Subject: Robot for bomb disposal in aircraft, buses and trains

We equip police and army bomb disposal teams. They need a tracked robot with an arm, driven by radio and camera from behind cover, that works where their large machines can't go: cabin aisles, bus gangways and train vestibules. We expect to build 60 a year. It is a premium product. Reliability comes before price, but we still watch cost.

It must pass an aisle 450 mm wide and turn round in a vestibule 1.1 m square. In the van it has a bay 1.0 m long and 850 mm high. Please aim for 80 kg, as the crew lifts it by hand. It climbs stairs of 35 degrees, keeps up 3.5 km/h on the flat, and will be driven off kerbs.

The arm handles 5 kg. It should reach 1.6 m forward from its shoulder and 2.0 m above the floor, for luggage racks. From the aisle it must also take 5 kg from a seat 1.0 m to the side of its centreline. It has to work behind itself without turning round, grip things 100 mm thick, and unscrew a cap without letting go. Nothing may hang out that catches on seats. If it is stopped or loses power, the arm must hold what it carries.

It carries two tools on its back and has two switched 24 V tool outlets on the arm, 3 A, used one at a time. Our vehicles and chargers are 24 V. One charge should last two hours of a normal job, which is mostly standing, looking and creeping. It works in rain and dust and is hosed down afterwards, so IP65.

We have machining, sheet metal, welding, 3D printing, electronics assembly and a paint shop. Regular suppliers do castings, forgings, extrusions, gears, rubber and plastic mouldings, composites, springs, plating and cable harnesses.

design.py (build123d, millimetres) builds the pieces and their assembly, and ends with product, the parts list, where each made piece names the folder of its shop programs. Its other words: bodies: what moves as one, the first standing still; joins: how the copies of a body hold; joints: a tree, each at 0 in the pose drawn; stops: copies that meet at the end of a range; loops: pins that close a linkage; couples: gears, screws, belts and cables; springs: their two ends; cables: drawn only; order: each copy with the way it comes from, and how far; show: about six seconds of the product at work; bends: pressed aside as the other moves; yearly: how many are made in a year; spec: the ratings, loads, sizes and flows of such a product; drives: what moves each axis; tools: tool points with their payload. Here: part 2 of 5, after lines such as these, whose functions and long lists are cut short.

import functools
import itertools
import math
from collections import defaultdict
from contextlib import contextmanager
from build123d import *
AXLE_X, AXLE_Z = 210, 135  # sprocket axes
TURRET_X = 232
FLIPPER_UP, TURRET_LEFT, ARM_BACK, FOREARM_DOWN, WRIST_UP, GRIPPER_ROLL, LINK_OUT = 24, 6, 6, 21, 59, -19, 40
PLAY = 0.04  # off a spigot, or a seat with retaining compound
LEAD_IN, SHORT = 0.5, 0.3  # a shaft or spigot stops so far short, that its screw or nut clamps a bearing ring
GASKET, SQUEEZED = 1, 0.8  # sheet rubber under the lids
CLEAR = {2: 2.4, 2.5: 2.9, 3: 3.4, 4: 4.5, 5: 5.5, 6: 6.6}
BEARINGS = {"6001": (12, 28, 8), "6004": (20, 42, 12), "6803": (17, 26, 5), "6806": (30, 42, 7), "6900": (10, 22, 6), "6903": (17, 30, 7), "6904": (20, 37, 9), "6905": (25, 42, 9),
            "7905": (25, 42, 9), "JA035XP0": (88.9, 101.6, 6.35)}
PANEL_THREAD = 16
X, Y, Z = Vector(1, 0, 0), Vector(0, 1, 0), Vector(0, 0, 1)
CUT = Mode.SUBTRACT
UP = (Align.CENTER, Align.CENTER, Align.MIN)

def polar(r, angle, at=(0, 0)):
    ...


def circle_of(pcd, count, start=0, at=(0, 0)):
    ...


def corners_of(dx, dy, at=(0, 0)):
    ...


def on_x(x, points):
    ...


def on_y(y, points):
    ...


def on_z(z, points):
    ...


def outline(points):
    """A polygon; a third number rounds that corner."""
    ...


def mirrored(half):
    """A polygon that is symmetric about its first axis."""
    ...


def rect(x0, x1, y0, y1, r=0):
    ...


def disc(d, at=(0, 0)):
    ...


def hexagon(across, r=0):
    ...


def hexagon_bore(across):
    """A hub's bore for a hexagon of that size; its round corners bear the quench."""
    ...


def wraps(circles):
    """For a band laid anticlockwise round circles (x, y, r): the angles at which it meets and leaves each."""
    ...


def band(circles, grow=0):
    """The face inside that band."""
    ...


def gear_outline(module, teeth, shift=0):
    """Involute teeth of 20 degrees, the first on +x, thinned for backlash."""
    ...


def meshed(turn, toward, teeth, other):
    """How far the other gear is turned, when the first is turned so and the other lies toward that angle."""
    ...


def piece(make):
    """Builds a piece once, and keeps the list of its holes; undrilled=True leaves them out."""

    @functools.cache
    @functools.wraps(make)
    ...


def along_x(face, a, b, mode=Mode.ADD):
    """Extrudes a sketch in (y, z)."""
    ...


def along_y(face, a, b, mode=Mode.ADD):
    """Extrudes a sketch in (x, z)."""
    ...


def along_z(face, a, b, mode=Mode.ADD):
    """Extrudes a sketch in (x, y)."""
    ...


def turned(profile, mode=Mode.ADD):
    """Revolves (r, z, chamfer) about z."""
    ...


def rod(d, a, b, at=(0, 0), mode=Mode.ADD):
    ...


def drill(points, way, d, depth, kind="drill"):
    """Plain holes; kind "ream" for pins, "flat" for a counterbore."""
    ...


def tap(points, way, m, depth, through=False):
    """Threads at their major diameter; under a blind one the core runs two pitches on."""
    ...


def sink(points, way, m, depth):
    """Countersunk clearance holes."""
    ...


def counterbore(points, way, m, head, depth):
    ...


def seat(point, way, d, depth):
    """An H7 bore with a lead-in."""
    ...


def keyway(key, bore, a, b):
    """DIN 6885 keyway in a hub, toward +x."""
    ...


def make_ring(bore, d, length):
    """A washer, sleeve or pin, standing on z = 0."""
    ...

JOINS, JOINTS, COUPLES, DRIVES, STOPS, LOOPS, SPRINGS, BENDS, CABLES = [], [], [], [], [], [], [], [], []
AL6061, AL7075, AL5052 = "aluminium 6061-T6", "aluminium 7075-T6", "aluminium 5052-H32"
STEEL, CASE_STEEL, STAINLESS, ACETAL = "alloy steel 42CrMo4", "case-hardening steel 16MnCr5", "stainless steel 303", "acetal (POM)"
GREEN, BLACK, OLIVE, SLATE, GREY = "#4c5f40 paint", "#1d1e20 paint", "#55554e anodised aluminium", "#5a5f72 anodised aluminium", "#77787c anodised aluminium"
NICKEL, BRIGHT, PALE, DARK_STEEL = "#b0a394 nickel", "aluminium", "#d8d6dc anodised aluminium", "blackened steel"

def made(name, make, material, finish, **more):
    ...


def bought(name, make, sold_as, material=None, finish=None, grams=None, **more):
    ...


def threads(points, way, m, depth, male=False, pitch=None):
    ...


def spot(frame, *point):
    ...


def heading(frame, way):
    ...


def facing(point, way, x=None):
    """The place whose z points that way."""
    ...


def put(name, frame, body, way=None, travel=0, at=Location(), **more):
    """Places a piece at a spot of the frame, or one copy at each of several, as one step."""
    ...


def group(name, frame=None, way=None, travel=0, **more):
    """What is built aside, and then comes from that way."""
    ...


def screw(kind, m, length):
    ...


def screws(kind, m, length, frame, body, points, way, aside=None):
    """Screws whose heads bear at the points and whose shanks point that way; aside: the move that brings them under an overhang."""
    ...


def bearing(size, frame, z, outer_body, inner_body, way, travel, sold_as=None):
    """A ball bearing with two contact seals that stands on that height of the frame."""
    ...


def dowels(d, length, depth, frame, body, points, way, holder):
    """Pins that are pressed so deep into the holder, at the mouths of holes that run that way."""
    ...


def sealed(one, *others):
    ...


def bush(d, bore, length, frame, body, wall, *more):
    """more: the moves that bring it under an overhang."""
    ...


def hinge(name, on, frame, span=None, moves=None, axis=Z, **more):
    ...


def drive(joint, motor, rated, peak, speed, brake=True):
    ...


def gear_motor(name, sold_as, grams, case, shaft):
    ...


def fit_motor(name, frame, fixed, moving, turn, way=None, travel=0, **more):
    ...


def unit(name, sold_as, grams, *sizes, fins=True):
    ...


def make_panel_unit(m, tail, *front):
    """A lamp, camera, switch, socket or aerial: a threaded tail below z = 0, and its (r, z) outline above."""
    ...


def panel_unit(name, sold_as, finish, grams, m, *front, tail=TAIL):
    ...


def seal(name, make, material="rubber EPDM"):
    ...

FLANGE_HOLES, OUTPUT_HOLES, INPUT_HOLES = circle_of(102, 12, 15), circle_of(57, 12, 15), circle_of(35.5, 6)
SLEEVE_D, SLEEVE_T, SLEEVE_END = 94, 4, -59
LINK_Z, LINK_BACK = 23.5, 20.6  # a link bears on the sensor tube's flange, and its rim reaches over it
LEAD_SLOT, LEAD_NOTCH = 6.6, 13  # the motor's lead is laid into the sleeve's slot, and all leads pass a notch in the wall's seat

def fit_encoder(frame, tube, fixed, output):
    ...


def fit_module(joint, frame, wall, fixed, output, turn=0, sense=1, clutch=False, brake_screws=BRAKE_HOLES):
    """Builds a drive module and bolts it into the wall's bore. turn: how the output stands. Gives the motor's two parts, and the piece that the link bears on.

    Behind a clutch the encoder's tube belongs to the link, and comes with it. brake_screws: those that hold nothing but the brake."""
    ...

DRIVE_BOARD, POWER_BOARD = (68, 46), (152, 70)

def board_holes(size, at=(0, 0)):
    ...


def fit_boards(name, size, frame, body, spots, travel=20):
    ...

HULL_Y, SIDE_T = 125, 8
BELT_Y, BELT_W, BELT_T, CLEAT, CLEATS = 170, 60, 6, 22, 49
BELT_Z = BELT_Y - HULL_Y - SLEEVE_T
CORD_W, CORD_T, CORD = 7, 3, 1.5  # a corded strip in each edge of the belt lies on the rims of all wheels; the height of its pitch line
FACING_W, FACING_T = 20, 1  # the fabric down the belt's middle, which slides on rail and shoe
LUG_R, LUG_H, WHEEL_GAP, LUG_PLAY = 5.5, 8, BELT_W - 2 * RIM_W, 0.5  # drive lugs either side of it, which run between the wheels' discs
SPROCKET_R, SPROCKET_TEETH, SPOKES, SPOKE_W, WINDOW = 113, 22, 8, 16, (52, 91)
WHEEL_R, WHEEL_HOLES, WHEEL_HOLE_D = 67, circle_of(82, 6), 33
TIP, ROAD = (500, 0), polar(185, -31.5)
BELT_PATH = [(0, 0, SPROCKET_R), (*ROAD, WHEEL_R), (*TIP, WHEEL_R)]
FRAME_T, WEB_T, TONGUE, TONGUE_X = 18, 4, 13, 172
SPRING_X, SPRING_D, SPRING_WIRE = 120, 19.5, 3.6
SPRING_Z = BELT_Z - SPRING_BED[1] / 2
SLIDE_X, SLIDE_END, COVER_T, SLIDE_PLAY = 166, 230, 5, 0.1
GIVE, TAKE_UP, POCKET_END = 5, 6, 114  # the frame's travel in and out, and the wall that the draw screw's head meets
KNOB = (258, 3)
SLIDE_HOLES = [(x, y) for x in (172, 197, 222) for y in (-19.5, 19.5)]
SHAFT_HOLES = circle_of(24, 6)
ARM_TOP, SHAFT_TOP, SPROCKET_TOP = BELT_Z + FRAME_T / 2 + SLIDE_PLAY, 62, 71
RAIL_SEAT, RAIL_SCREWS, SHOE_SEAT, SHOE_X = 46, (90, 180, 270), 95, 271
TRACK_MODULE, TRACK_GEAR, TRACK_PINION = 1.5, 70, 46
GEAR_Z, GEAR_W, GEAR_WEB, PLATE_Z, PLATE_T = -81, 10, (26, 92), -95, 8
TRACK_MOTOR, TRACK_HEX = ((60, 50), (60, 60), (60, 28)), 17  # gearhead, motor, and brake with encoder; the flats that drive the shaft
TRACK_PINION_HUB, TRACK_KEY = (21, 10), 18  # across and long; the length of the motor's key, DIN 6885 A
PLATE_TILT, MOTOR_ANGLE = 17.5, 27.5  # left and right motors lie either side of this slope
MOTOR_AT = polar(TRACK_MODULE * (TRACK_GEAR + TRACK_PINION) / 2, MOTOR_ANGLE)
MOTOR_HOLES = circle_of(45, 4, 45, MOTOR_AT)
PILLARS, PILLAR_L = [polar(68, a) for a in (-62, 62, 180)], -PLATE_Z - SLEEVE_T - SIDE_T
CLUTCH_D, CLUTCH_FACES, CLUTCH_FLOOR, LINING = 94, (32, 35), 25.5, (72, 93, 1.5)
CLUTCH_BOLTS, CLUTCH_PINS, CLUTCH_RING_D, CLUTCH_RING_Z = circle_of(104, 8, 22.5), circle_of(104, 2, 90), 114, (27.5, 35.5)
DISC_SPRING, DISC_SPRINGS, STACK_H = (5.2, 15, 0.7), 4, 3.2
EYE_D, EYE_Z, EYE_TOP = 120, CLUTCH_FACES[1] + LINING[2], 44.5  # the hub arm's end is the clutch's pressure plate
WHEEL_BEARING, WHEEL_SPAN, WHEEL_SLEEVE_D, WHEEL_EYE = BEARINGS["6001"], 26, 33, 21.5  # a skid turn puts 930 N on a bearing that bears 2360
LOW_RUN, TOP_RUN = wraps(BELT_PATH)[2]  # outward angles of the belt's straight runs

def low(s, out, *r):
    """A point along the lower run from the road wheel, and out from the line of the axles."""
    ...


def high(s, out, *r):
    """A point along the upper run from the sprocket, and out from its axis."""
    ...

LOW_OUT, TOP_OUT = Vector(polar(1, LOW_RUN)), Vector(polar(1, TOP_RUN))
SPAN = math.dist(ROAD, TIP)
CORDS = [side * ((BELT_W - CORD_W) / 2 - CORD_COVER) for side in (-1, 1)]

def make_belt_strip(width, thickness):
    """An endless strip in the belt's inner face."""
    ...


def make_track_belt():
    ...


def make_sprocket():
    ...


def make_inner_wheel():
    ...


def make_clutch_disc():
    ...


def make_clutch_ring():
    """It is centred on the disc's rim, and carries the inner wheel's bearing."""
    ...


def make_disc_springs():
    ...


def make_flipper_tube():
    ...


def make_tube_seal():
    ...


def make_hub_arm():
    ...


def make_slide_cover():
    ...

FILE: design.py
@piece
def make_flipper_frame():
    t, eye = FRAME_T / 2, WHEEL_EYE
    end = [(44, 14, 10), (10, -eye, 20), (-eye, -eye, 21), (-eye, 20, 21), (20, RAIL_SEAT, 10)]
    with BuildPart() as frame:
        along_z(outline([(TONGUE_X, TONGUE, 3.2), (TONGUE_X, -TONGUE, 3.2), (238, -TONGUE, 5.5), (251, -24, 8), low(116, 14, 5.5), *[low(*p) for p in end],
                         *[low(SPAN - s, *p) for s, *p in end[::-1]], low(203, 14, 6),
                         (287, -6, 8), (280, 20, 8), high(SHOE_X + 13, SHOE_SEAT, 1), high(SHOE_X - 13, SHOE_SEAT, 1), (248, 24, 8), (238, TONGUE, 5.5)]), -t, t)
        web = outline([low(36, 17, 5.5), low(36, RAIL_SEAT - 12, 5.5), low(SPAN - 36, RAIL_SEAT - 12, 5.5), low(SPAN - 36, 17, 5.5), low(201, 17, 9), (280, -6, 6), (256, -22, 6), low(120, 17, 9)])
        along_z(web, WEB_T / 2, t, CUT)
        along_z(web, -t, -WEB_T / 2, CUT)
        along_z(rect(TONGUE_X + 18, TONGUE_X + 32, -5.5, 5.5, 5.3), -t, t, CUT)  # the draw screw runs out here
        for axle in (ROAD, TIP):
            seat((*axle, t), -Z, WHEEL_SLEEVE_D, FRAME_T)
        drill([(267, 27, t)], -Z, 10, FRAME_T)
        tap([(*KNOB, t)], -Z, 5, FRAME_T, True)
        tap([(TONGUE_X, 0, 0)], X, 5, 18.6, True)
        tap([low(s, RAIL_SEAT, 0) for s in RAIL_SCREWS], -LOW_OUT, 4, 9)
        tap([high(SHOE_X + s, SHOE_SEAT, 0) for s in (-6, 6)], -TOP_OUT, 4, 9)
    return frame.part


RAIL_H, SHOE_H = WHEEL_R - RAIL_SEAT - 0.3, SPROCKET_R - SHOE_SEAT - 0.3  # both run between the lugs


@piece
def make_slide_rail():
    with BuildPart() as rail:
        along_y(outline([(50, 0), (SPAN - 50, 0), (SPAN - 50, 6), (SPAN - 72, RAIL_H, 20), (72, RAIL_H, 20), (50, 6)]), -FRAME_T / 2, FRAME_T / 2)
        counterbore([(s, 0, RAIL_H) for s in RAIL_SCREWS], -Z, 4, RAIL_H - 9, RAIL_H)
    return rail.part


@piece
def make_guide_shoe():
    with BuildPart() as shoe:
        along_y(outline([(-24, 0), (24, 0), (24, 6), (15, SHOE_H, 8), (-15, SHOE_H, 8), (-24, 6)]), -FRAME_T / 2, FRAME_T / 2)
        counterbore([(s, 0, SHOE_H) for s in (-6, 6)], -Z, 4, SHOE_H - 5, SHOE_H)
    return shoe.part


@piece
def make_frame_knob():
    with BuildPart() as knob:
        turned([(CLEAR[5] / 2, 0), (13, 0), (13, 9, 1.5), (5.5, 9), (5.5, 4), (CLEAR[5] / 2, 4)])
    return knob.part


WHEEL_SEAT, WHEEL_CAP_D = 26, 26
WHEEL_COLLAR, WHEEL_HUB = (WHEEL_SPAN - WHEEL_BEARING[2]) / 2, (WHEEL_SPAN + WHEEL_BEARING[2]) / 2  # either side of a bearing


@piece
def make_wheel_disc():
    edge, back, bore = BELT_W / 2, WHEEL_GAP / 2, WHEEL_BEARING[0] / 2
    with BuildPart() as wheel:
        turned([(bore, WHEEL_HUB, 0.3), (8.4, WHEEL_HUB), (8.4, WHEEL_HUB + 1), (12, WHEEL_HUB + 1, 0.5), (12, back), (WHEEL_R, back, 0.8), (WHEEL_R, edge, 0.8), (WHEEL_R - 4, edge),
                (WHEEL_R - 5.5, WHEEL_SEAT), (bore, WHEEL_SEAT)])
        with Locations(*on_z(back, WHEEL_HOLES)):
            Cylinder(WHEEL_HOLE_D / 2, edge - back, align=UP, mode=CUT)
    return wheel.part


@piece
def make_wheel_cap():
    edge = BELT_W / 2
    with BuildPart() as cap:
        turned([(0, WHEEL_SEAT), (WHEEL_CAP_D / 2, WHEEL_SEAT), (WHEEL_CAP_D / 2, edge, 1), (0, edge)])
        sink([(0, 0, edge)], -Z, 5, edge - WHEEL_SEAT)
    return cap.part


@piece
def make_wheel_axle():
    end, r = WHEEL_SEAT - SHORT, WHEEL_BEARING[0] / 2 - 0.01
    with BuildPart() as axle:
        turned([(0, -end), (r, -end, LEAD_IN), (r, -WHEEL_COLLAR), (7.5, -WHEEL_COLLAR), (7.5, WHEEL_COLLAR), (r, WHEEL_COLLAR), (r, end, LEAD_IN), (0, end)])
        tap([(0, 0, end)], -Z, 5, 12)
        tap([(0, 0, -end)], Z, 5, 12)
    return axle.part


@piece
def make_wheel_sleeve():
    """It stands out of the frame on both sides, to spread the wheel's bearings."""
    r, t, bore, shoulder = WHEEL_SLEEVE_D / 2 - PLAY / 2, FRAME_T / 2, WHEEL_BEARING[1] / 2, WHEEL_COLLAR - 0.1  # the axle's end float
    with BuildPart() as sleeve:
        turned([(bore, -WHEEL_HUB, LEAD_IN), (r, -WHEEL_HUB, LEAD_IN), (r, t), (r + 1.5, t), (r + 1.5, WHEEL_HUB, LEAD_IN), (bore, WHEEL_HUB, LEAD_IN), (bore, shoulder), (bore - 1.5, shoulder),
                (bore - 1.5, -shoulder), (bore, -shoulder)])
    return sleeve.part


INNER_BEARING_Z = PLATE_Z - 8.5
TRACK_HUB_Z = INNER_BEARING_Z + BEARINGS["6903"][2]


@piece
def make_track_shaft():
    end, flats = INNER_BEARING_Z + SHORT, TRACK_HUB_Z + SHORT
    with BuildPart() as shaft:
        turned([(0, SHAFT_TOP), (17 - PLAY / 2, SHAFT_TOP, LEAD_IN), (17 - PLAY / 2, ARM_TOP + 1.5), (13, ARM_TOP + 1.5), (13, ARM_TOP), (10, ARM_TOP), (10, ARM_TOP - 14), (9.7, ARM_TOP - 15), (9.7, flats, LEAD_IN),
                (8.49, flats), (8.49, end, LEAD_IN), (0, end)])
        along_z(disc(30) - hexagon(TRACK_HEX), flats, GEAR_Z, CUT)
        tap(on_z(SHAFT_TOP, SHAFT_HOLES), -Z, 5, 7.3)
        tap([(0, 0, end)], Z, 6, 10)
    return shaft.part


@piece
def make_track_gear():
    with BuildPart() as gear:
        along_z(gear_outline(TRACK_MODULE, TRACK_GEAR), GEAR_Z - GEAR_W, GEAR_Z)
        turned([(0, GEAR_Z), (12.5, GEAR_Z), (12.5, TRACK_HUB_Z + 0.5), (10.6, TRACK_HUB_Z + 0.5), (10.6, TRACK_HUB_Z), (0, TRACK_HUB_Z)])
        with Locations(*on_z(GEAR_Z - GEAR_W, circle_of(62, 6, 30))):
            Cylinder(13.5, GEAR_W, align=UP, mode=CUT)
        along_z(disc(GEAR_WEB[1]) - disc(GEAR_WEB[0]), GEAR_Z - GEAR_W, GEAR_Z - GEAR_W / 2, CUT)
        along_z(hexagon_bore(TRACK_HEX), TRACK_HUB_Z, GEAR_Z, CUT)
    return gear.part


def plain_gear(module, teeth, width, bore, hub=None):
    """A spur gear on z = 0, with a hub (across, long) on top. bore: a sketch, or a diameter and its key."""
    with BuildPart() as gear:
        along_z(gear_outline(module, teeth), 0, width)
        if hub:
            rod(hub[0], width, width + hub[1])
        if isinstance(bore, tuple):
            rod(bore[0], 0, 2 * width, mode=CUT)
            keyway(bore[1], bore[0], 0, 2 * width)
        else:
            along_z(bore, 0, 2 * width, CUT)
    return gear.part


@piece
def make_track_pinion():
    with BuildPart() as pinion:
        add(plain_gear(TRACK_MODULE, TRACK_PINION, GEAR_W, (12 + PLAY / 2, 4), TRACK_PINION_HUB))
        fillet(pinion.edges().filter_by(GeomType.CIRCLE).filter_by(lambda e: e.is_closed).sort_by(Axis.Z)[0], 0.5)  # the hub's root bears the quench
        drill(on_z(GEAR_W, circle_of(39, 6, 30)), -Z, 16, GEAR_W)
    return pinion.part


@piece
def make_motor_plate():
    ears = [(*p, 9) for p in PILLARS]
    with BuildPart() as plate:
        along_z(band([ears[0], (*MOTOR_AT, 31), ears[1], ears[2]]), PLATE_Z - PLATE_T, PLATE_Z)
        rod(68, PLATE_Z - PLATE_T, PLATE_Z, (MOTOR_AT[0], -MOTOR_AT[1]), CUT)  # the other side's motor passes here
        along_z(Pos(*MOTOR_AT) * rect(0, 40, -6.5, 6.5), PLATE_Z - PLATE_T, PLATE_Z, CUT)  # this side's lifts out here, with its pinion on
        rod(27, PLATE_Z - PLATE_T, PLATE_Z, mode=CUT)
        for d, at in ((34, (-38, 0)), (26, (38, 8)), (22, (6, 33)), (22, (6, -33))):
            rod(d, PLATE_Z - PLATE_T, PLATE_Z, at, CUT)
        seat((0, 0, PLATE_Z - PLATE_T), Z, 30, 6.5 + SHORT)  # the shaft's end float
        seat((*MOTOR_AT, PLATE_Z - PLATE_T), Z, 32, PLATE_T)
        sink(on_z(PLATE_Z, MOTOR_HOLES), -Z, 5, PLATE_T)
        drill(on_z(PLATE_Z, PILLARS), -Z, CLEAR[6], PLATE_T)
    return plate.part


@piece
def make_pillar():
    with BuildPart() as pillar:
        turned([(0, 0), (6, 0, 0.3), (6, PILLAR_L, 0.3), (0, PILLAR_L)])
        tap([(0, 0, 0)], Z, 6, 14)
        tap([(0, 0, PILLAR_L)], -Z, 6, 14)
    return pillar.part


@piece
def make_tension_spring():
    return make_ring(SPRING_D - 2 * SPRING_WIRE, SPRING_D, TONGUE_X - SPRING_X)


made("Track belt", make_track_belt, "rubber NR", "#4a4746 rubber")
# The cords' pitch line is 1598 long as drawn, which 265 N a run stretches them to.
bought("Track cord", lambda: make_belt_strip(CORD_W, CORD_T), "endless flat belt 7 x 3, pitch length 1594, aramid cord, 70 N/mm at 1 percent", "rubber NBR", "#4a4746 rubber", 37)
bought("Track facing", lambda: make_belt_strip(FACING_W, FACING_T), "endless rubberised stretch fabric, polyamide, 20 x 1 x 1590", "rubber NBR", "#4a4746 rubber", 30)
made("Clutch disc", make_clutch_disc, STAINLESS, "stainless steel")
made("Clutch ring", make_clutch_ring, AL6061, OLIVE)
made("Flipper tube", make_flipper_tube, AL6061, BRIGHT)
bought("Clutch lining", lambda: make_ring(*LINING), "friction lining ring 72 x 93 x 1.5, moulded, for torque limiters, friction 0.4", "phenolic", "#5a4632 plastic", 8)
bought("Disc springs", make_disc_springs, "disc springs DIN 2093, 15 x 5.2 x 0.7, four in series, 4.4 free, 800 N at 3.2", "stainless spring steel", "stainless steel", 3.4)
bought("Tube seal", make_tube_seal, "O-ring 31 x 1.5, NBR 70", "rubber NBR", "black rubber")
made("Wheel cap", make_wheel_cap, AL6061, "#45464a anodised aluminium")
made("Wheel sleeve", make_wheel_sleeve, AL6061, OLIVE)
made("Sprocket", make_sprocket, AL6061, SLATE)
made("Inner wheel", make_inner_wheel, AL6061, SLATE)
made("Hub arm", make_hub_arm, AL6061, OLIVE)
made("Slide cover", make_slide_cover, AL6061, GREY)
made("Flipper frame", make_flipper_frame, AL6061, OLIVE)
made("Slide rail", make_slide_rail, ACETAL, "black plastic")
made("Guide shoe", make_guide_shoe, ACETAL, "black plastic")
made("Frame knob", make_frame_knob, ACETAL, "black plastic")
made("Wheel disc", make_wheel_disc, AL6061, "#45464a anodised aluminium")
made("Wheel axle", make_wheel_axle, STAINLESS, "stainless steel")
made("Track shaft", make_track_shaft, STEEL, "nickel")
made("Track gear", make_track_gear, STEEL, DARK_STEEL)
made("Track pinion", make_track_pinion, STEEL, DARK_STEEL)
made("Motor plate", make_motor_plate, AL6061, BRIGHT)
made("Pillar", make_pillar, AL6061, BRIGHT)
made("Tension spring", make_tension_spring, "spring steel", "#b3202a paint")
bought("End washer", lambda: make_ring(6.4, 21, 2), "shaft end washer 6.4 x 21 x 2", "steel", "zinc steel")
gear_motor("Track motor", "brushless planetary gear motor 60 mm, 24 V 250 W, 26 to 1, 145 rpm, 14 N m, with brake and encoder", 1500, (TRACK_MOTOR, 32, 45, 5),
           (12, GEAR_Z + TRACK_PINION_HUB[1] - PLATE_Z + PLATE_T, 4, TRACK_KEY, 1))

CORNERS = {"front right": (1, -1), "rear right": (-1, -1), "front left": (1, 1), "rear left": (-1, 1)}
SPROCKET_STEPS = 4  # teeth by which the spokes are turned on
SWING_TURN = {1: -90, -1: -60}  # turns a module's leads toward the boards
INNER_WHEELS, HUB_ARMS = {}, {}


def corner_frame(corner, angle, y=HULL_Y + SLEEVE_T):
    """At that corner's axle, z outward, x raised by the angle from pointing away from the hull."""
    end, side = CORNERS[corner]
    x, z = polar(1, angle)
    return facing((end * AXLE_X, side * y, AXLE_Z), Y * side, (end * x, 0, z))


def hand(corner):
    """1 where the corner frame's y points up."""
    return -CORNERS[corner][0] * CORNERS[corner][1]


def swing_frame(corner):
    return corner_frame(corner, 0) * Rot(0, 0, SWING_TURN[hand(corner)])


def shaft_turn(corner):
    return hand(corner) * sum(wraps(BELT_PATH)[0]) / 2 + 360 * SPROCKET_STEPS / SPROCKET_TEETH


def fit_clutch(corner, output):
    """Clutch, inner wheel and hub arm on the reducer's output, and the encoder that follows the arm when the clutch slips."""
    flipper, inner, arm = corner + " flipper", corner + " inner wheel", corner_frame(corner, FLIPPER_UP)
    with group(corner + " clutch", arm, Z, 20):
        ring = put("Clutch ring", arm, flipper)
        dowels(5, 16, 7.5, arm, flipper, on_z(CLUTCH_RING_Z[1], CLUTCH_PINS), -Z, ring)
        back = put("Clutch lining", arm, flipper, Z, 16, Pos(0, 0, CLUTCH_FACES[0] - LINING[2]))
        races = bearing("JA035XP0", arm, LINK_BACK, inner, flipper, -Z, 10, "sealed thin section bearing 88.9 x 101.6 x 6.35, four-point, 6.6 kN")
        INNER_WHEELS[corner] = put("Inner wheel", arm * Rot(0, 0, shaft_turn(corner)), inner, -Z, 10)
        plate = put("Clutch disc", arm, flipper, Z, 26)
    screws("cap", 4, 10, arm, flipper, on_z(CLUTCH_FLOOR, OUTPUT_HOLES), -Z)
    with group(corner + " hub arm", arm, Z, 125):
        hub = HUB_ARMS[corner] = put("Hub arm", arm, flipper)
        front = put("Clutch lining", arm, flipper, -Z, 12, Pos(0, 0, CLUTCH_FACES[1]))
        with group(corner + " tube", arm, -Z, 10):
            tube = put("Flipper tube", arm, flipper)
            put("Tube seal", arm, flipper, in_place="opened")
    put("Disc springs", arm, flipper, Z, 8, [Pos(*p, EYE_TOP) for p in CLUTCH_BOLTS])
    screws("cap", 5, 20, arm, flipper, on_z(EYE_TOP + STACK_H, CLUTCH_BOLTS), -Z)
    fit_encoder(swing_frame(corner), tube, "hull", flipper)
    sealed(plate, output)
    JOINS.extend([[races[0], INNER_WHEELS[corner], "glue"], [races[1], ring, "glue"], [back, ring, "glue"], [front, hub, "glue"], [tube, hub, "glue"]])


def fit_corner_drives(corner, wall):
    """Swing and track drives of one corner, on its side plate."""
    flipper, track, pinion, inner = (f"{corner} {part}" for part in ("flipper", "track", "pinion", "inner wheel"))
    arm, plate = corner_frame(corner, FLIPPER_UP), corner_frame(corner, 180 - PLATE_TILT)
    shaft = arm * Rot(0, 0, shaft_turn(corner))
    swing, output = fit_module(flipper, swing_frame(corner), wall, "hull", flipper, hand(corner) * FLIPPER_UP - SWING_TURN[hand(corner)], hand(corner), True)
    put("Pillar", plate, "hull", -Z, 10, [Pos(*p, PLATE_Z) for p in PILLARS])
    screws("button", 6, 20, plate, "hull", on_z(-SLEEVE_T, PILLARS), -Z)
    fit_clutch(corner, output)
    bearing("6004", arm, ARM_TOP - 12, flipper, track, Z, 15)
    spindle = put("Track shaft", shaft, track, Z, 160)
    gear = put("Track gear", shaft, track, -Z, 26)
    turn = meshed(shaft_turn(corner) + hand(corner) * (FLIPPER_UP - 180 + PLATE_TILT), MOTOR_ANGLE, TRACK_GEAR, TRACK_PINION)
    with group(corner + " motor plate", plate, -Z, 30):
        put("Motor plate", plate, "hull")
        motor = fit_motor("Track motor", plate * Pos(*MOTOR_AT, PLATE_Z - PLATE_T), "hull", pinion, turn, -Z, 26)
        screws("sunk", 5, 16, plate, "hull", on_z(PLATE_Z, MOTOR_HOLES), -Z)
        wheel = put("Track pinion", plate, pinion, Z, 15, Pos(*MOTOR_AT, GEAR_Z - GEAR_W) * Rot(0, 0, turn))
    screws("cap", 6, 20, plate, "hull", on_z(PLATE_Z - PLATE_T, PILLARS), Z)
    bearing("6903", plate, INNER_BEARING_Z, "hull", track, -Z, 10)
    put("End washer", plate, track, -Z, 5, Pos(0, 0, INNER_BEARING_Z - 2))
    screws("cap", 6, 10, plate, track, [(0, 0, INNER_BEARING_Z - 2)], Z)
    JOINS.extend([[wheel, motor[1], "glue"], [gear, spindle, "glue"]])
    hinge(flipper, "hull", arm, [-90 - FLIPPER_UP, 90 - FLIPPER_UP], axis=Z * hand(corner))
    hinge(track, "hull", arm, axis=Z * CORNERS[corner][1])
    hinge(inner, flipper, arm * Pos(0, 0, LINK_BACK), axis=Z * CORNERS[corner][1])
    COUPLES.append({"follows": pinion, "drive": track, "ratio": -CORNERS[corner][1] * TRACK_GEAR / TRACK_PINION, "between": [wheel, gear]})
    drive(flipper, swing, 87, 176, 20)  # lifting the hull on the tips asks 105 N m for some seconds, with the loaded arm out 160; then the brake holds it
    drive(track, motor, 20, 30, 560)

def fit_flipper(corner):
    """Frame, wheels, sprocket and belt of one corner."""
    flipper, track, slide, arm = corner + " flipper", corner + " track", corner + " tensioner", corner_frame(corner, FLIPPER_UP)
    frame = corner_frame(corner, FLIPPER_UP, BELT_Y) * Rot(0 if hand(corner) > 0 else 180, 0, 0)
    outward, wheels = Z * hand(corner), {corner + " road wheel": frame * Pos(*ROAD), corner + " idler": frame * Pos(*TIP)}
    (road, idler), inner_discs = wheels, {}

    def fit_disc(name, way):
        side = wheels[name] * facing((0, 0, 0), way, X)
        wheel = put("Wheel disc", side, name, Z, 25)
        put("Wheel cap", side, name, Z, 6)
        screws("sunk", 5, 14, side, name, [(0, 0, BELT_W / 2)], -Z)
        return wheel

    # The draw screw keeps the frame in, and pulls it home while the belt goes on. Then it is backed off, and the spring tensions the belt to 265 N a run, the drive's peak pull.
    with group(corner + " spring", arm, Z, 22):
        spring = put("Tension spring", arm, flipper, at=facing((SPRING_X, 0, SPRING_Z), X))
        draw, = screws("cap", 5, 80, arm, slide, [(POCKET_END - TAKE_UP, 0, BELT_Z)], X)
    SPRINGS.append({"copy": spring, "from": [flipper, spot(arm, SPRING_X, 0, SPRING_Z)], "to": [slide, spot(arm, TONGUE_X, 0, SPRING_Z)]})
    with group(corner + " frame", frame, X, 130):
        beam = put("Flipper frame", frame, slide)
        for name, axle in wheels.items():
            JOINS.append([put("Wheel sleeve", axle, slide, Z, 30), beam, "glue"])
            put("Wheel axle", axle, name, Z, 45)
            for side in (axle, axle * Rot(180, 0, 0)):
                bearing("6001", side, WHEEL_COLLAR, slide, name, Z, 20)
            inner_discs[name] = fit_disc(name, -outward)
            hinge(name, slide, axle, axis=outward * CORNERS[corner][1])
        rail, shoe = frame * facing(low(0, RAIL_SEAT, 0), LOW_OUT, Vector(polar(1, LOW_RUN + 90))), frame * facing(high(SHOE_X, SHOE_SEAT, 0), TOP_OUT, Vector(polar(1, TOP_RUN - 90)))
        guides = [put("Slide rail", rail, slide, Z, 25)]
        screws("cap", 4, 16, rail, slide, [(s, 0, 9) for s in RAIL_SCREWS], -Z)
        guides.append(put("Guide shoe", shoe, slide, Z, 10))
        screws("cap", 4, 12, shoe, slide, [(s, 0, 5) for s in (-6, 6)], -Z)
        knob = frame * facing(Vector(KNOB) + outward * FRAME_T / 2, outward)
        put("Frame knob", knob, slide, Z, 25)
        screws("button", 5, 12, knob, slide, [(0, 0, 4)], -Z)
    put("Slide cover", arm, flipper, Z, 25)
    screws("cap", 4, 12, arm, flipper, on_z(ARM_TOP + COVER_T, SLIDE_HOLES), -Z)
    fabric = put("Track facing", frame, flipper, in_place="wound")
    inner_cord, outer_cord = (put("Track cord", frame, flipper, at=Pos(outward * z), in_place="wound") for z in CORDS)
    belt = put("Track belt", frame, flipper, in_place="wound")
    JOINS.extend([belt, strip, "overmould"] for strip in (fabric, inner_cord, outer_cord))
    BENDS.extend([fabric, guide] for guide in guides)
    JOINTS.append({"name": slide, "type": "slide", "on": flipper, "moves": slide, "at": spot(arm, (TONGUE_X + SLIDE_END) / 2, 0, BELT_Z), "axis": heading(arm, X), "range": [-GIVE, TAKE_UP], "holds_by": "load"})
    STOPS.extend([{"joint": slide, "at": -GIVE, "between": [beam, HUB_ARMS[corner]]}, {"joint": slide, "at": TAKE_UP, "between": [draw, HUB_ARMS[corner]]}])
    outer_discs = {name: fit_disc(name, outward) for name in wheels}
    shaft = arm * Rot(0, 0, shaft_turn(corner))
    sprocket = put("Sprocket", shaft, track, Z, 25)
    screws("button", 5, 12, shaft, track, on_z(SPROCKET_TOP - 3, SHAFT_HOLES), -Z)
    COUPLES.extend([{"follows": road, "drive": track, "between": [outer_discs[road], sprocket], "belt": belt},
                    {"follows": idler, "drive": track, "between": [outer_discs[idler], sprocket], "belt": outer_cord},
                    {"follows": corner + " inner wheel", "drive": idler, "between": [INNER_WHEELS[corner], inner_discs[idler]], "belt": inner_cord}])


# ---------------------------------------------------------------- hull and deck box, in the product's coordinates

FLOOR_Z, BELLY_T, BELLY_R = 78, 3, 6
EDGE_BREAK = 0.3  # the outer edges of belly and deck box are brushed back so far before they are painted
TAIL_X, STEP_X, NOSE_X, FRONT_X, LIP_X = -340, 116, 290, 335, 302
KNEE_Z, KNEE_X, NOSE_Y = 150, -285, 80
REAR_Z, REAR_T, DECK_Z, DECK_T = 262, 4, 240, 8  # undersides of the decks
EDGE_Y = HULL_Y - SIDE_T / 2
FLOOR_SCREWS, TAIL_SCREWS = (-265, -135, -45, 45, 135, 265), (175, 240)
REAR_SCREWS, DECK_SCREWS = (-325, -255, -185, -115, -45, 30, 104), (135, 180, 225, 275)
BEAM_SCREWS, LIP_SCREWS = (-70, 0, 70), (-60, 0, 60)
BEAM_X = (104, 124)  # screws of the rear and the front deck
CROWN_SCREWS = [(299, -98), (299, 98), (322, -60), (322, 60)]
VENT = (-10, 133)
PEDESTAL_HOLES = circle_of(168, 8, 22.5)
NOSE_UNITS = {"right lamp": (-62, 215), "camera": (0, 215), "left lamp": (62, 215)}
TAIL_UNITS = {"Stop button": (-80, 222), "Main switch": (-30, 222), "Drive camera": (25, 222), "Charge socket": (80, 222)}
TRAY, TRAY_T, TRAY_POSTS = (80, 113), 4, corners_of(70, 104)
HULL_BOARDS = [(x, y) for x in (-36, 36) for y in (-72, -24, 24, 72)]
POWER_AT, COMPUTER_AT, RADIO_AT = (0, -62), (0, 12), (34, 76)
COMPUTER, RADIO = (120, 68, 30, 52, 26), (56, 42, 20, 22, 15)
CHOPPER, CHOPPER_Z = (90, 40, 20, 38, 13), 182  # on the inside of the tail, which cools it
SHELF_Z = FLOOR_Z + TRAY_T + PILLAR_L
POCKET, POCKETS = 5.5, [[(-146, 92), (-22, 92), (-22, 248), (-326, 248), (-326, 208), (-146, 208)], [(2, 92), (146, 92), (146, 226), (103, 226), (103, 248), (2, 248)]]
REAR_TOP, HATCH = REAR_Z + REAR_T, (-250, 38, -100, 100)  # the hatch lies under the box
FOOT_FOAM, LID_FOAM = (1.5, 1), (2, 1.4)  # gaskets of the box, free and squeezed
BOX_X, BOX_Y, BOX_Z, LID_Z, BOX_T, LID_T, RIM_T = (-288, 64), 120, REAR_TOP + FOOT_FOAM[1], 335, 2, 3, 8
RIM_Z, RIM_WAY = LID_Z - LID_FOAM[1], mirrored([(BOX_X[0] + 12, 88, 4), (BOX_X[0] + 32, BOX_Y - 12, 4), (BOX_X[1] - 12, BOX_Y - 12, 4)])
BOX_FEET = [(x, y) for x in (-270, 46) for y in (-60, 60)]
FUSE_WAY, FUSE_WAY_R, BOX_GAP = (-72, 36, -96, -42), 10, 0.4  # in the box's floor, over the power board's fuses
LEAD_WAY, LEAD_WAY_D = (16, -23), 26  # all leads leave the box through this bush
CONTACTOR, CONTACTOR_AT, SOCKET, SOCKET_AT = (44, 44, 42, 14, 14), (19, 54), (36, 20, 22, 13, 5), (19, 4)  # ahead of the battery
FUSE_HOLDER, FUSE_HOLDER_AT = (36, 14, 20, 13, 3.5), (19, 23)  # of the lead that is always live, beside the contactor's battery stud
BOX_UNITS = {"Contactor": (CONTACTOR, CONTACTOR_AT), "Battery socket": (SOCKET, SOCKET_AT), "Fuse holder": (FUSE_HOLDER, FUSE_HOLDER_AT)}
BUFFER, BUFFERS = 15, [(-243, 307), (-186, 279), (-75, 317), (-17, 279)]
FOAM_BLOCK, FOAM_STOP, FOAM_STRIP, FOAM_H = 33, 67, 140, 16  # behind the battery, ahead of it and over it
BATTERY_X, BATTERY_Y, BATTERY_TOP = (BOX_X[0] + BOX_T + FOAM_BLOCK, BOX_X[1] - BOX_T - FOAM_STOP), BOX_Y - BOX_T - BUFFER, LID_Z - 11
LID_SCREWS = [(x, y) for x in (-250, -180, -110, -58, 50) for y in (-113, 113)] + [(x, y) for x in (-281, 57) for y in (-55, 55)]
WHIP, WHIP_D, STUDS = (-275, 107), 12, [(-197, -50), (-197, 50), (47, -46), (47, 46)]
STUD_H, STUD_NECK = 27, (5.6, 17, 21)
FORK_Y, FORK_Z, FORK_TOP, FORK_T = 112, 362, 481, 10
CATCH_X, CATCH_Z, CATCH_L = 18.5, FORK_Z + 36.5, 14  # ball plungers in the slot's walls, which snap over a tool's neck, 36 wide and 20 high, its lower edges rounded by 3 or more to seat in the slot
HOLDER_FEET, FORK_FEET, LATCH_FEET = [(-22, 97), (22, 97)], [(-24, FORK_Y), (24, FORK_Y)], [(-26, -12), (-26, 28)]


def both_sides(points, z):
    return [(x, side * y, z) for x, y in points for side in (-1, 1)]


def side_plate(side):
    t = SIDE_T / 2
    with BuildPart() as plate:
        along_y(outline([(TAIL_X, REAR_Z), (TAIL_X, KNEE_Z, BELLY_R), (KNEE_X, FLOOR_Z, BELLY_R), (NOSE_X, FLOOR_Z), (NOSE_X, DECK_Z), (STEP_X, DECK_Z), (STEP_X, REAR_Z)]), -t, t)
        for corners in POCKETS:
            along_y(outline([(*p, 8.3) for p in corners]), *sorted((-side * t, side * (POCKET - t))), CUT)
        for end in (-1, 1):
            axle = (end * AXLE_X, AXLE_Z)
            seat((axle[0], side * t, axle[1]), Y * -side, SLEEVE_D, SIDE_T)
            corner = next(name for name, at in CORNERS.items() if at == (end, side))
            along_y(disc(LEAD_NOTCH, spot(swing_frame(corner), 0, -SLEEVE_D / 2, 0)[::2]), -t, t, CUT)
            tap([(axle[0] + x, -t, axle[1] + z) for x, z in FLANGE_HOLES], Y, 4, SIDE_T, True)
            posts = [polar(math.hypot(*p), 90 + end * (90 - PLATE_TILT) + math.degrees(math.atan2(p[1], p[0])), axle) for p in PILLARS]
            drill(on_y(-t, posts), Y, CLEAR[6], SIDE_T)
        tap(on_y(-t, [VENT]), Y, 12, SIDE_T, True)
        tap([(x, 0, FLOOR_Z) for x in FLOOR_SCREWS], Z, 4, 9)
        tap([(TAIL_X, 0, z) for z in TAIL_SCREWS], X, 4, 9)
        tap([(x, 0, REAR_Z) for x in REAR_SCREWS], -Z, 4, 9.5)
        tap([(x, 0, DECK_Z) for x in DECK_SCREWS], -Z, 4, 9.5)
    return plate.part


@piece
def make_right_side_plate():
    return side_plate(-1)


@piece
def make_left_side_plate():
    return side_plate(1)


@piece
def make_belly():
    t = BELLY_T
    slope = math.atan2(KNEE_Z - FLOOR_Z, KNEE_X - TAIL_X)
    with BuildPart() as belly:
        along_y(outline([(TAIL_X, REAR_Z), (TAIL_X, KNEE_Z, BELLY_R), (KNEE_X, FLOOR_Z, BELLY_R), (LIP_X, FLOOR_Z), (LIP_X, FLOOR_Z - t), (KNEE_X - t * math.tan(slope / 2), FLOOR_Z - t, BELLY_R + t),
                         (TAIL_X - t, KNEE_Z - t * math.tan(math.pi / 4 - slope / 2), BELLY_R + t), (TAIL_X - t, REAR_Z)]), -HULL_Y, HULL_Y)
        lip = belly.edges().filter_by(Axis.Y).group_by(Axis.X)[-1].sort_by(Axis.Z)[0]
        sides = [e for y in (0, -1) for e in belly.edges().group_by(Axis.Y)[y] if not belly.part.is_inside(e.center() - (X + Z) * 0.1) and abs(e.length - t) > 0.01]
        chamfer([lip, *sides], EDGE_BREAK)
        drill(both_sides([(x, EDGE_Y) for x in FLOOR_SCREWS], FLOOR_Z - t) + [(NOSE_X + 5, y, FLOOR_Z - t) for y in LIP_SCREWS], Z, CLEAR[4], t)
        drill(on_z(FLOOR_Z - t, TRAY_POSTS), Z, CLEAR[6], t)
        drill([(TAIL_X - t, side * EDGE_Y, z) for z in TAIL_SCREWS for side in (-1, 1)], X, CLEAR[4], t)
        drill(on_x(TAIL_X - t, corners_of(*CHOPPER[3:], (0, CHOPPER_Z))), X, CLEAR[3], t)
        tap(on_x(TAIL_X - t, TAIL_UNITS.values()), X, PANEL_THREAD, t, True)
    return belly.part


@piece
def make_nose():
    with BuildPart() as nose:
        along_z(outline(mirrored([(NOSE_X, HULL_Y), (NOSE_X + 2, HULL_Y), (FRONT_X, NOSE_Y + 2)])), FLOOR_Z, DECK_Z)
        along_y(outline([(LIP_X, FLOOR_Z), (FRONT_X, KNEE_Z), (FRONT_X + 1, FLOOR_Z)]), -HULL_Y, HULL_Y, CUT)
        for half, low_z, depth in ((115, 92, 7), (110, 96, 13), (102, 110, 20), (95, 128, 27), (89, 138, 33), (82, 150, FRONT_X - NOSE_X - 5)):
            along_x(rect(-half, half, low_z, 226, 8.3), NOSE_X, NOSE_X + depth, CUT)
        tap([(NOSE_X + 5, y, FLOOR_Z) for y in LIP_SCREWS], Z, 4, 9)
        tap(on_z(DECK_Z, CROWN_SCREWS), -Z, 4, 9.5)
        tips = [(TURRET_X + x, y) for x, y in PEDESTAL_HOLES if TURRET_X + x > NOSE_X]  # room for the tips of the pedestal's front screws
        drill(on_z(DECK_Z, tips), -Z, CLEAR[6], 2)
        with Locations(*[facing(p, -Z) for p in on_z(DECK_Z - 2, tips)]):
            Cone(CLEAR[6] / 2, 0, 2, align=UP, mode=CUT)  # the drill's point
        tap(on_x(FRONT_X, NOSE_UNITS.values()), -X, PANEL_THREAD, 5, True)
    return nose.part


@piece
def make_front_deck():
    top = DECK_Z + DECK_T
    with BuildPart() as deck:
        along_z(outline(mirrored([(STEP_X, HULL_Y), (NOSE_X + 2, HULL_Y, 3), (FRONT_X, NOSE_Y + 2, 3)])), DECK_Z, top)
        rod(116, DECK_Z, top, (TURRET_X, 0), CUT)
        drill(both_sides([(x, EDGE_Y) for x in DECK_SCREWS], top) + on_z(top, CROWN_SCREWS) + [(BEAM_X[1], y, top) for y in BEAM_SCREWS], -Z, CLEAR[4], DECK_T)
        tap([(TURRET_X + x, y, top) for x, y in PEDESTAL_HOLES], -Z, 5, DECK_T, True)
    return deck.part


@piece
def make_deck_beam():
    with BuildPart() as beam:
        along_y(outline([(98, REAR_Z), (98, REAR_Z - 14), (STEP_X - 5, REAR_Z - 14), (STEP_X - 5, DECK_Z - 7), (130, DECK_Z - 7), (130, DECK_Z), (STEP_X, DECK_Z), (STEP_X, REAR_Z)]), SIDE_T - HULL_Y + 0.1, HULL_Y - SIDE_T - 0.1)
        tap([(BEAM_X[0], y, REAR_Z) for y in BEAM_SCREWS], -Z, 4, 9.5)
        tap([(BEAM_X[1], y, DECK_Z) for y in BEAM_SCREWS], -Z, 4, 7, True)
    return beam.part


@piece
def make_rear_deck():
    with BuildPart() as deck:
        along_z(rect(TAIL_X - BELLY_T, STEP_X, -HULL_Y - 2, HULL_Y + 2, 3), REAR_Z, REAR_TOP)
        along_z(rect(*HATCH, 10), REAR_Z, REAR_TOP, CUT)
        sink(both_sides([(x, EDGE_Y) for x in REAR_SCREWS], REAR_TOP) + [(BEAM_X[0], y, REAR_TOP) for y in BEAM_SCREWS], -Z, 4, REAR_T)
        tap(on_z(REAR_TOP, BOX_FEET), -Z, 4, REAR_T, True)
    return deck.part


@piece
def make_drive_tray():
    with BuildPart() as tray:
        along_z(rect(-TRAY[0], TRAY[0], -TRAY[1], TRAY[1], 6), 0, TRAY_T)
        for x, y in HULL_BOARDS:
            along_z(rect(x - 24, x + 24, y - 18, y + 18, 6), 0, TRAY_T, CUT)
        drill(on_z(TRAY_T, TRAY_POSTS), -Z, CLEAR[6], TRAY_T)
        tap([p for at in HULL_BOARDS for p in on_z(TRAY_T, board_holes(DRIVE_BOARD, at))], -Z, 3, TRAY_T, True)
    return tray.part


@piece
def make_control_tray():
    with BuildPart() as tray:
        along_z(rect(-TRAY[0], TRAY[0], -TRAY[1], TRAY[1], 6), 0, TRAY_T)
        along_z(rect(-68, 68, POWER_AT[1] - 27, POWER_AT[1] + 27, 6), 0, TRAY_T, CUT)
        for window in (rect(-62, -4, 54, 98, 6), Pos(*COMPUTER_AT) * rect(-44, 44, -28, 28, 6)):
            along_z(window, 0, TRAY_T, CUT)
        drill(on_z(TRAY_T, TRAY_POSTS), -Z, CLEAR[6], TRAY_T)
        drill(on_z(TRAY_T, corners_of(*COMPUTER[3:], COMPUTER_AT) + corners_of(*RADIO[3:], RADIO_AT)), -Z, CLEAR[3], TRAY_T)
        tap(on_z(TRAY_T, board_holes(POWER_BOARD, POWER_AT)), -Z, 3, TRAY_T, True)
    return tray.part


@piece
def make_deck_box():
    (x0, x1), t, r = BOX_X, BOX_T, 2 * BOX_T

    def trough(a, b):
        return outline([(a, LID_Z), (a, BOX_Z, r), (b, BOX_Z, r), (b, LID_Z), (b - t, LID_Z), (b - t, BOX_Z + t, t), (a + t, BOX_Z + t, t), (a + t, LID_Z)])

    with BuildPart() as box:
        along_x(trough(-BOX_Y, BOX_Y), x0 + r + 1, x1 - r - 1)
        along_y(trough(x0, x1), r + 1 - BOX_Y, BOX_Y - r - 1)
        for y in (-BOX_Y, BOX_Y - t):
            along_y(rect(x0, x1, BOX_Z + r + 2, LID_Z), y, y + t)  # the long walls close the corners
        for x in (x0, x1 - t):
            along_x(rect(t + BOX_GAP - BOX_Y, BOX_Y - t - BOX_GAP, BOX_Z + r + 2, LID_Z), x, x + t)
        corners = [e for e in box.edges().filter_by(Axis.Z) if e.length > 2 * r and min(e.center().X - x0, x1 - e.center().X) < 0.01 and abs(e.center().Y) > BOX_Y - 0.01]
        tops = [e for e in box.edges().group_by(Axis.Z)[-1] if e.length > 2 * r and min(e.center().X - x0, x1 - e.center().X, BOX_Y - abs(e.center().Y)) < 0.01]
        chamfer(corners + tops, EDGE_BREAK)
        along_z(rect(*FUSE_WAY, FUSE_WAY_R), BOX_Z, BOX_Z + t, CUT)
        rod(LEAD_WAY_D, BOX_Z, BOX_Z + t, LEAD_WAY, CUT)
        drill(on_z(BOX_Z + t, [p for size, at in BOX_UNITS.values() for p in corners_of(*size[3:], at)]), -Z, CLEAR[3], t)
        drill(on_z(BOX_Z + t, BOX_FEET), -Z, CLEAR[4], t)
        for side in (-1, 1):
            drill(on_y(side * BOX_Y, BUFFERS), Y * -side, CLEAR[4], t)
    return box.part


def box_shape(inset, r):
    return rect(BOX_X[0] + inset, BOX_X[1] - inset, inset - BOX_Y, BOX_Y - inset, r)


@piece
def make_box_rim():
    with BuildPart() as rim:
        along_z(box_shape(BOX_T + 0.1, 1) - outline(RIM_WAY), RIM_Z - RIM_T, RIM_Z)
        tap(on_z(RIM_Z, LID_SCREWS), -Z, 3, RIM_T, True)
        tap(both_sides([WHIP], RIM_Z), -Z, 6, RIM_T, True)
    return rim.part


@piece
def make_box_lid_gasket():
    with BuildPart() as gasket:
        along_z(box_shape(BOX_T + 0.1, 1) - outline(RIM_WAY), RIM_Z, RIM_Z + LID_FOAM[0])
        drill(on_z(RIM_Z, LID_SCREWS), Z, CLEAR[3], LID_FOAM[0])
        drill([(WHIP[0], -WHIP[1], RIM_Z)], Z, CLEAR[6], LID_FOAM[0])
        drill([(*WHIP, RIM_Z)], Z, WHIP_D, LID_FOAM[0])
    return gasket.part


@piece
def make_box_foot_gasket():
    with BuildPart() as gasket:
        along_z(box_shape(5.5, 4) - rect(BOX_X[0] + 12, BOX_X[1] - 10, 14 - BOX_Y, BOX_Y - 14, 4), REAR_TOP, REAR_TOP + FOOT_FOAM[0])
    return gasket.part


@piece
def make_box_lid():
    top = LID_Z + LID_T
    with BuildPart() as lid:
        along_z(box_shape(-0.5, 4), LID_Z, top)
        drill(on_z(top, LID_SCREWS), -Z, CLEAR[3], LID_T)
        drill(on_z(top, STUDS + LATCH_FEET) + both_sides(HOLDER_FEET, top), -Z, CLEAR[4], LID_T)
        drill([(WHIP[0], -WHIP[1], top)], -Z, CLEAR[6], LID_T)
        drill([(*WHIP, top)], -Z, WHIP_D + 1, LID_T)  # the lid lifts off over the aerial
    return lid.part


@piece
def make_holder_base():
    foot = LID_Z + LID_T
    with BuildPart() as base:
        along_z(rect(-35, 35, 88, 106, 4), foot, FORK_Z - 6)
        along_z(rect(-40, 40, 86, FORK_Y + 5, 5), FORK_Z - 6, FORK_Z)
        tap(on_z(foot, HOLDER_FEET), Z, 4, 9)
        drill(on_z(FORK_Z, FORK_FEET), -Z, CLEAR[4], 6)
    return base.part


@piece
def make_tool_fork():
    with BuildPart() as fork:
        along_y(outline([(-39.5, FORK_Z), (39.5, FORK_Z), (39.5, FORK_TOP, 7), (18.5, FORK_TOP, 7), (18.5, FORK_Z + 15, 3), (-18.5, FORK_Z + 15, 3), (-18.5, FORK_TOP, 7), (-39.5, FORK_TOP, 7)]),
                FORK_Y - FORK_T / 2, FORK_Y + FORK_T / 2)
        tap(on_z(FORK_Z, FORK_FEET), Z, 4, 9.5)
        for side in (-1, 1):
            tap([(side * 39.5, FORK_Y, CATCH_Z)], X * -side, 6, 39.5 - CATCH_X, True)
    return fork.part


@piece
def make_lid_stud():
    neck, low, high = STUD_NECK
    with BuildPart() as stud:
        turned([(0, 0), (7, 0), (7, 3, 0.5), (4, 3), (4, low), (neck / 2, low), (neck / 2, high), (4, high), (4, STUD_H, 1), (0, STUD_H)])
        tap([(0, 0, 0)], Z, 4, 9)
    return stud.part


@piece
def make_latch_block():
    foot, x = LID_Z + LID_T, LATCH_FEET[0][0]
    with BuildPart() as block:
        along_x(outline([(-28, foot), (44, foot), (44, foot + 24, 3), (30, foot + 44, 4), (-14, foot + 44, 4), (-28, foot + 24, 3)]), x - 11, x + 11)
        for z in (10, 20, 30):
            along_x(rect(-12, 28, foot + z - 3.2, foot + z + 3.2, 3.2), x + 9, x + 11, CUT)  # finger grooves
        tap(on_z(foot, LATCH_FEET), Z, 4, 9)
    return block.part


@piece
def make_battery():
    with BuildPart() as pack:
        along_z(rect(*BATTERY_X, -BATTERY_Y, BATTERY_Y, 8), BOX_Z + BOX_T, BATTERY_TOP)
    return pack.part


@piece
def make_buffer():
    with BuildPart() as buffer:
        rod(BUFFER, 0, BUFFER)
        drill([(0, 0, 0)], Z, 4, 4.5)
        drill([(0, 0, BUFFER)], -Z, 4, 4.5)
    return buffer.part


@functools.cache
def make_foam(length):
    with BuildPart() as foam:
        Box(length, 20, FOAM_H, align=UP)
    return foam.part


made("Right side plate", make_right_side_plate, AL5052, GREEN)
made("Left side plate", make_left_side_plate, AL5052, GREEN)
made("Belly", make_belly, AL5052, GREEN)
made("Nose", make_nose, AL6061, GREEN)
made("Front deck", make_front_deck, AL5052, GREEN)
made("Deck beam", make_deck_beam, AL6061, GREEN)
made("Rear deck", make_rear_deck, AL5052, BLACK)
made("Drive tray", make_drive_tray, AL5052, BRIGHT)
made("Control tray", make_control_tray, AL5052, BRIGHT)
made("Deck box", make_deck_box, AL5052, BLACK)
made("Box rim", make_box_rim, AL5052, BLACK)
made("Box lid", make_box_lid, AL6061, BLACK)
seal("Box lid gasket", make_box_lid_gasket, "foam")
seal("Box foot gasket", make_box_foot_gasket, "foam")
made("Holder base", make_holder_base, AL6061, "#3a3a3e anodised aluminium")
made("Tool fork", make_tool_fork, AL6061, BLACK)
bought("Ball plunger", lambda: make_panel_unit(6, CATCH_L, (1.6, 0), (1.2, 0.6), (0, 1)), f"spring plunger with ball, M6 x {CATCH_L}, stainless, 10 N", STAINLESS, "stainless steel", 2.5,
       threads=threads([(0, 0, 0)], -Z, 6, CATCH_L, True))
made("Lid stud", make_lid_stud, STAINLESS, "stainless steel")
made("Latch block", make_latch_block, AL6061, GREY)
bought("Battery", make_battery, "lithium-ion battery 24 V 13.2 Ah, 60 A, 120 A for 10 s, in a case with strap, lead and plug, with protection board, fuse and thermistor", "ABS", "dark grey plastic", 3000)
bought("Rubber buffer", make_buffer, "rubber buffer mount 15 x 15 M4, two tapped holes", "rubber NR", "black rubber", 7, threads=threads([(0, 0, 0)], Z, 4, 4.5))
for _name, _length in (("Foam block", FOAM_BLOCK), ("Foam stop", FOAM_STOP), ("Foam strip", FOAM_STRIP)):
    bought(_name, functools.partial(make_foam, _length), f"self-adhesive foam strip 20 x {FOAM_H}, {_length} long", "foam", "black rubber")
bought("Washer M5", lambda: make_ring(5.3, 10, FOOT_FOAM[1]), "ISO7089 M5")
unit("Computer", "fanless control computer 9-36 V 15 W with CAN, video switch and inclination sensor", 380, *COMPUTER)
unit("Radio", "radio module 9-36 V 6 W", 90, *RADIO)
unit("Brake chopper", "shunt regulator with its resistor, on at 30.5 V, 500 W for 20 s", 150, *CHOPPER)
unit("Contactor", "sealed DC contactor 100 A, coil 24 V 3 W", 130, *CONTACTOR, fins=False)
unit("Battery socket", "keyed battery socket, two poles, 90 A", 25, *SOCKET, fins=False)
unit("Fuse holder", "blade fuse holder with cover, 32 V, with its fuse of 15 A", 12, *FUSE_HOLDER, fins=False)
panel_unit("Lamp", "LED lamp 24 V 5 W, IP67, M16 x 1", "chrome", 45, PANEL_THREAD, (20, 0), (20, 7, 1), (15, 7), (14, 6), (9, 8), (0, 8.5))
panel_unit("Drive camera", "colour camera 9-36 V 1.5 W, IP67, M16 x 1", "black plastic", 40, PANEL_THREAD, (15, 0), (15, 12, 1), (10, 12), (9, 9), (0, 10))
panel_unit("Stop button", "emergency stop button, two break contacts 24 V 2 A, IP67, M16 x 1", "red plastic", 30, PANEL_THREAD, (11, 0), (11, 8), (7, 8), (7, 13), (15, 13), (15, 20, 3), (0, 21))
panel_unit("Main switch", "key switch 24 V 2 A, IP67, M16 x 1", "chrome", 30, PANEL_THREAD, (10, 0), (10, 6, 1), (0, 6))
panel_unit("Charge socket", "circular socket with cap, 4 pins, 24 V 10 A, IP67, M16 x 1", "black plastic", 25, PANEL_THREAD, (11, 0), (11, 3), (9, 3), (9, 14, 1), (0, 14))
panel_unit("Vent plug", "pressure vent plug, IP67, M12 x 1", "#9a9070 nickel", 8, 12, (11, 0), (11, 3, 1), (0, 4))
panel_unit("Whip aerial", "whip aerial 310 long, M6", "black plastic", 35, 6, (WHIP_D / 2, 0), (WHIP_D / 2, 36), (5, 37), (5, 40), (WHIP_D / 2, 41), (WHIP_D / 2, 52), (4.5, 54), (2, 109),
           (1.2, 110), (1.2, 316), (2, 317), (2, 322), (0, 323), tail=RIM_T)

HERE = Location()


def fit_side(side):
    plate = put("Left side plate" if side > 0 else "Right side plate", HERE, "hull", at=Pos(0, side * EDGE_Y, 0))
    put("Vent plug", facing((VENT[0], side * HULL_Y, VENT[1]), Y * side), "hull", Z, 10)
    for corner in CORNERS:
        if CORNERS[corner][1] == side:
            fit_corner_drives(corner, plate)
    return plate


def fit_hull():
    with group("right side"):
        right = fit_side(-1)
    with group("left side", HERE, Y, 240):
        left = fit_side(1)
    with group("floor", HERE, -Z, 200):
        belly = put("Belly", HERE, "hull")
        tray = Pos(0, 0, FLOOR_Z)
        put("Drive tray", tray, "hull", Z, 20)
        for turn in (0, 180):
            fit_boards("Drive board", DRIVE_BOARD, tray * Pos(0, 0, TRAY_T) * Rot(0, 0, turn), "hull", [at for at in HULL_BOARDS if at[0] > 0])
        put("Pillar", tray, "hull", Z, 20, [Pos(*p, TRAY_T) for p in TRAY_POSTS])
        screws("button", 6, 16, HERE, "hull", on_z(FLOOR_Z - BELLY_T, TRAY_POSTS), Z)
        for name, (y, z) in TAIL_UNITS.items():
            put(name, facing((TAIL_X - BELLY_T, y, z), -X), "hull", Z, 10)
        put("Brake chopper", facing((TAIL_X, 0, CHOPPER_Z), X, Y), "hull", Z, 10)
        screws("button", 3, 8, HERE, "hull", on_x(TAIL_X - BELLY_T, corners_of(*CHOPPER[3:], (0, CHOPPER_Z))), X)
    screws("button", 4, 10, HERE, "hull", both_sides([(x, EDGE_Y) for x in FLOOR_SCREWS], FLOOR_Z - BELLY_T), Z)
    screws("button", 4, 10, HERE, "hull", [(TAIL_X - BELLY_T, side * EDGE_Y, z) for z in TAIL_SCREWS for side in (-1, 1)], X)
    shelf = Pos(0, 0, SHELF_Z + TRAY_T)
    with group("control shelf", HERE, Z, 110):
        put("Control tray", Pos(0, 0, SHELF_Z), "hull")
        fit_boards("Power board", POWER_BOARD, shelf, "hull", [POWER_AT])
        put("Computer", shelf, "hull", Z, 10, Pos(*COMPUTER_AT))
        put("Radio", shelf, "hull", Z, 10, Pos(*RADIO_AT))
        screws("cap", 3, 8, shelf, "hull", on_z(-TRAY_T, corners_of(*COMPUTER[3:], COMPUTER_AT) + corners_of(*RADIO[3:], RADIO_AT)), Z)
    screws("button", 6, 16, shelf, "hull", on_z(0, TRAY_POSTS), -Z)
    with group("nose", HERE, X, 30):
        nose = put("Nose", HERE, "hull")
        for name, at in NOSE_UNITS.items():
            put("Lamp" if "lamp" in name else "Drive camera", facing((FRONT_X, *at), X), "hull", Z, 10)
    screws("button", 4, 10, HERE, "hull", [(NOSE_X + 5, y, FLOOR_Z - BELLY_T) for y in LIP_SCREWS], Z)
    top = DECK_Z + DECK_T
    with group("front deck", HERE, Z, 35):
        deck = put("Front deck", HERE, "hull")
        beam = put("Deck beam", HERE, "hull", -Z, 35)
        screws("button", 4, 14, HERE, "hull", [(BEAM_X[1], y, top) for y in BEAM_SCREWS], -Z)
    screws("button", 4, 16, HERE, "hull", both_sides([(x, EDGE_Y) for x in DECK_SCREWS], top) + on_z(top, CROWN_SCREWS), -Z)
    rear = put("Rear deck", HERE, "hull", Z, 10)
    screws("sunk", 4, 12, HERE, "hull", both_sides([(x, EDGE_Y) for x in REAR_SCREWS], REAR_TOP) + [(BEAM_X[0], y, REAR_TOP) for y in BEAM_SCREWS], -Z)
    for plate in (right, left):
        sealed(plate, belly, nose, deck, beam, rear)
    sealed(nose, belly, deck)
    sealed(rear, belly, beam)
    sealed(deck, beam)

def fit_box():
    top = LID_Z + LID_T
    put("Box foot gasket", HERE, "hull", Z, 5)
    put("Washer M5", HERE, "hull", Z, 5, [Pos(*p, REAR_TOP) for p in BOX_FEET])  # the box stands on these, and squeezes its gasket by a third
    with group("deck box", HERE, Z, 20):
        box = put("Deck box", HERE, "hull")
        JOINS.append([put("Box rim", HERE, "hull", Z, 12), box, "weld"])  # the corners are welded shut with it
        bush(LEAD_WAY_D, LEAD_WAY_D - 4, 4, Pos(*LEAD_WAY, BOX_Z + BOX_T), "hull", box, Z * (LID_Z - BOX_Z))
        for name, (size, at) in BOX_UNITS.items():
            put(name, Pos(*at, BOX_Z + BOX_T), "hull", Z, LID_Z - BOX_Z + 5)
            screws("button", 3, 6, HERE, "hull", on_z(BOX_Z, corners_of(*size[3:], at)), Z)
        for side in (-1, 1):
            put("Rubber buffer", HERE, "hull", at=[facing(p, Y * -side) for p in on_y(side * (BOX_Y - BOX_T), BUFFERS)], path=[tuple(Y * -side * 20), tuple(Z * 70)])
            screws("button", 4, 6, HERE, "hull", on_y(side * BOX_Y, BUFFERS), Y * -side)
        for name, length, x, end in zip(("Foam block", "Foam stop"), (FOAM_BLOCK, FOAM_STOP), BATTERY_X, (-1, 1)):
            places = [Pos(x + end * length / 2, y, BOX_Z + 5) for y in (-90, 90)]
            JOINS.extend([block, box, "glue"] for block in put(name, HERE, "hull", at=places, path=[tuple(X * -end * 20), tuple(Z * 70)]))
    put(screw("cap", 4, 8), HERE, "hull", Z, LID_Z - BOX_Z + 10, [Pos(*p, BOX_Z + BOX_T) for p in BOX_FEET])
    JOINS.append([put("Battery", HERE, "hull", Z, 75), box, "rests"])  # it is also wedged by buffers and foam; unplugged from its socket, it lifts out by its strap
    put("Whip aerial", Pos(*WHIP, RIM_Z), "hull", Z, RIM_T + 2)
    put("Box lid gasket", HERE, "hull", Z, 330)
    with group("box lid", HERE, Z, 330):
        cover = put("Box lid", HERE, "hull")
        JOINS.extend([strip, cover, "glue"] for strip in put("Foam strip", HERE, "hull", -Z, 5, [Pos(sum(BATTERY_X) / 2, y, LID_Z - FOAM_H) for y in (-60, 60)]))
        for turn in (0, 180):
            with group(f"tool holder {turn}", HERE, Z, 10):
                put("Holder base", Rot(0, 0, turn), "hull")
                put("Tool fork", Rot(0, 0, turn), "hull", Z, 10)
                screws("cap", 4, 14, Rot(0, 0, turn), "hull", on_z(FORK_Z - 6, FORK_FEET), Z)
                for side in (-1, 1):
                    put("Ball plunger", Rot(0, 0, turn), "hull", X * side, 25, facing((side * CATCH_X, FORK_Y, CATCH_Z), X * -side))
        put("Lid stud", HERE, "hull", Z, 10, [Pos(*p, top) for p in STUDS])
        put("Latch block", HERE, "hull", Z, 10)
        screws("button", 4, 10, HERE, "hull", on_z(LID_Z, STUDS + LATCH_FEET) + both_sides(HOLDER_FEET, LID_Z), Z)
    screws("button", 3, 10, HERE, "hull", on_z(top, LID_SCREWS), -Z)
    screws("button", 6, 12, HERE, "hull", [(WHIP[0], -WHIP[1], top)], -Z)  # blanks the second aerial's place


# ---------------------------------------------------------------- turret and shoulder: x and y from the turret axis, z from the floor

PEDESTAL_Z, TURRET_SEAT, DRUM_D = DECK_Z + DECK_T, 284, 154
SLEW, SLEW_Z = (120, 136, 8), 258  # the turret's crossed roller bearing bears 1050 N m of tilt; 5 kg at the longest reach asks 270
SLEW_TOP, BASE_Z = SLEW_Z + SLEW[2], TURRET_SEAT + SLEEVE_T
DRUM_HOLES, CLAMP_HOLES = circle_of(145, 12, 15), circle_of(107, 8)
TURRET_Z, TURRET_TOP = 298, 484
RIGHT_Y, BOSS_Y, SPLIT_Y, BULKHEAD_Y, LEFT_Y, COVER_Y = -50, -34, 32, 40, 72, 120
FRAME_Y = LEFT_Y - SQUEEZED
TURRET_SHAPE = [(-122, 312, 4), (-100, TURRET_Z, 4), (72, TURRET_Z, 6), (134, 409, 58), (134, 432, 10), (143, 446, 7), (101, TURRET_TOP, 30), (-108, TURRET_TOP, 4), (-122, 470, 4)]
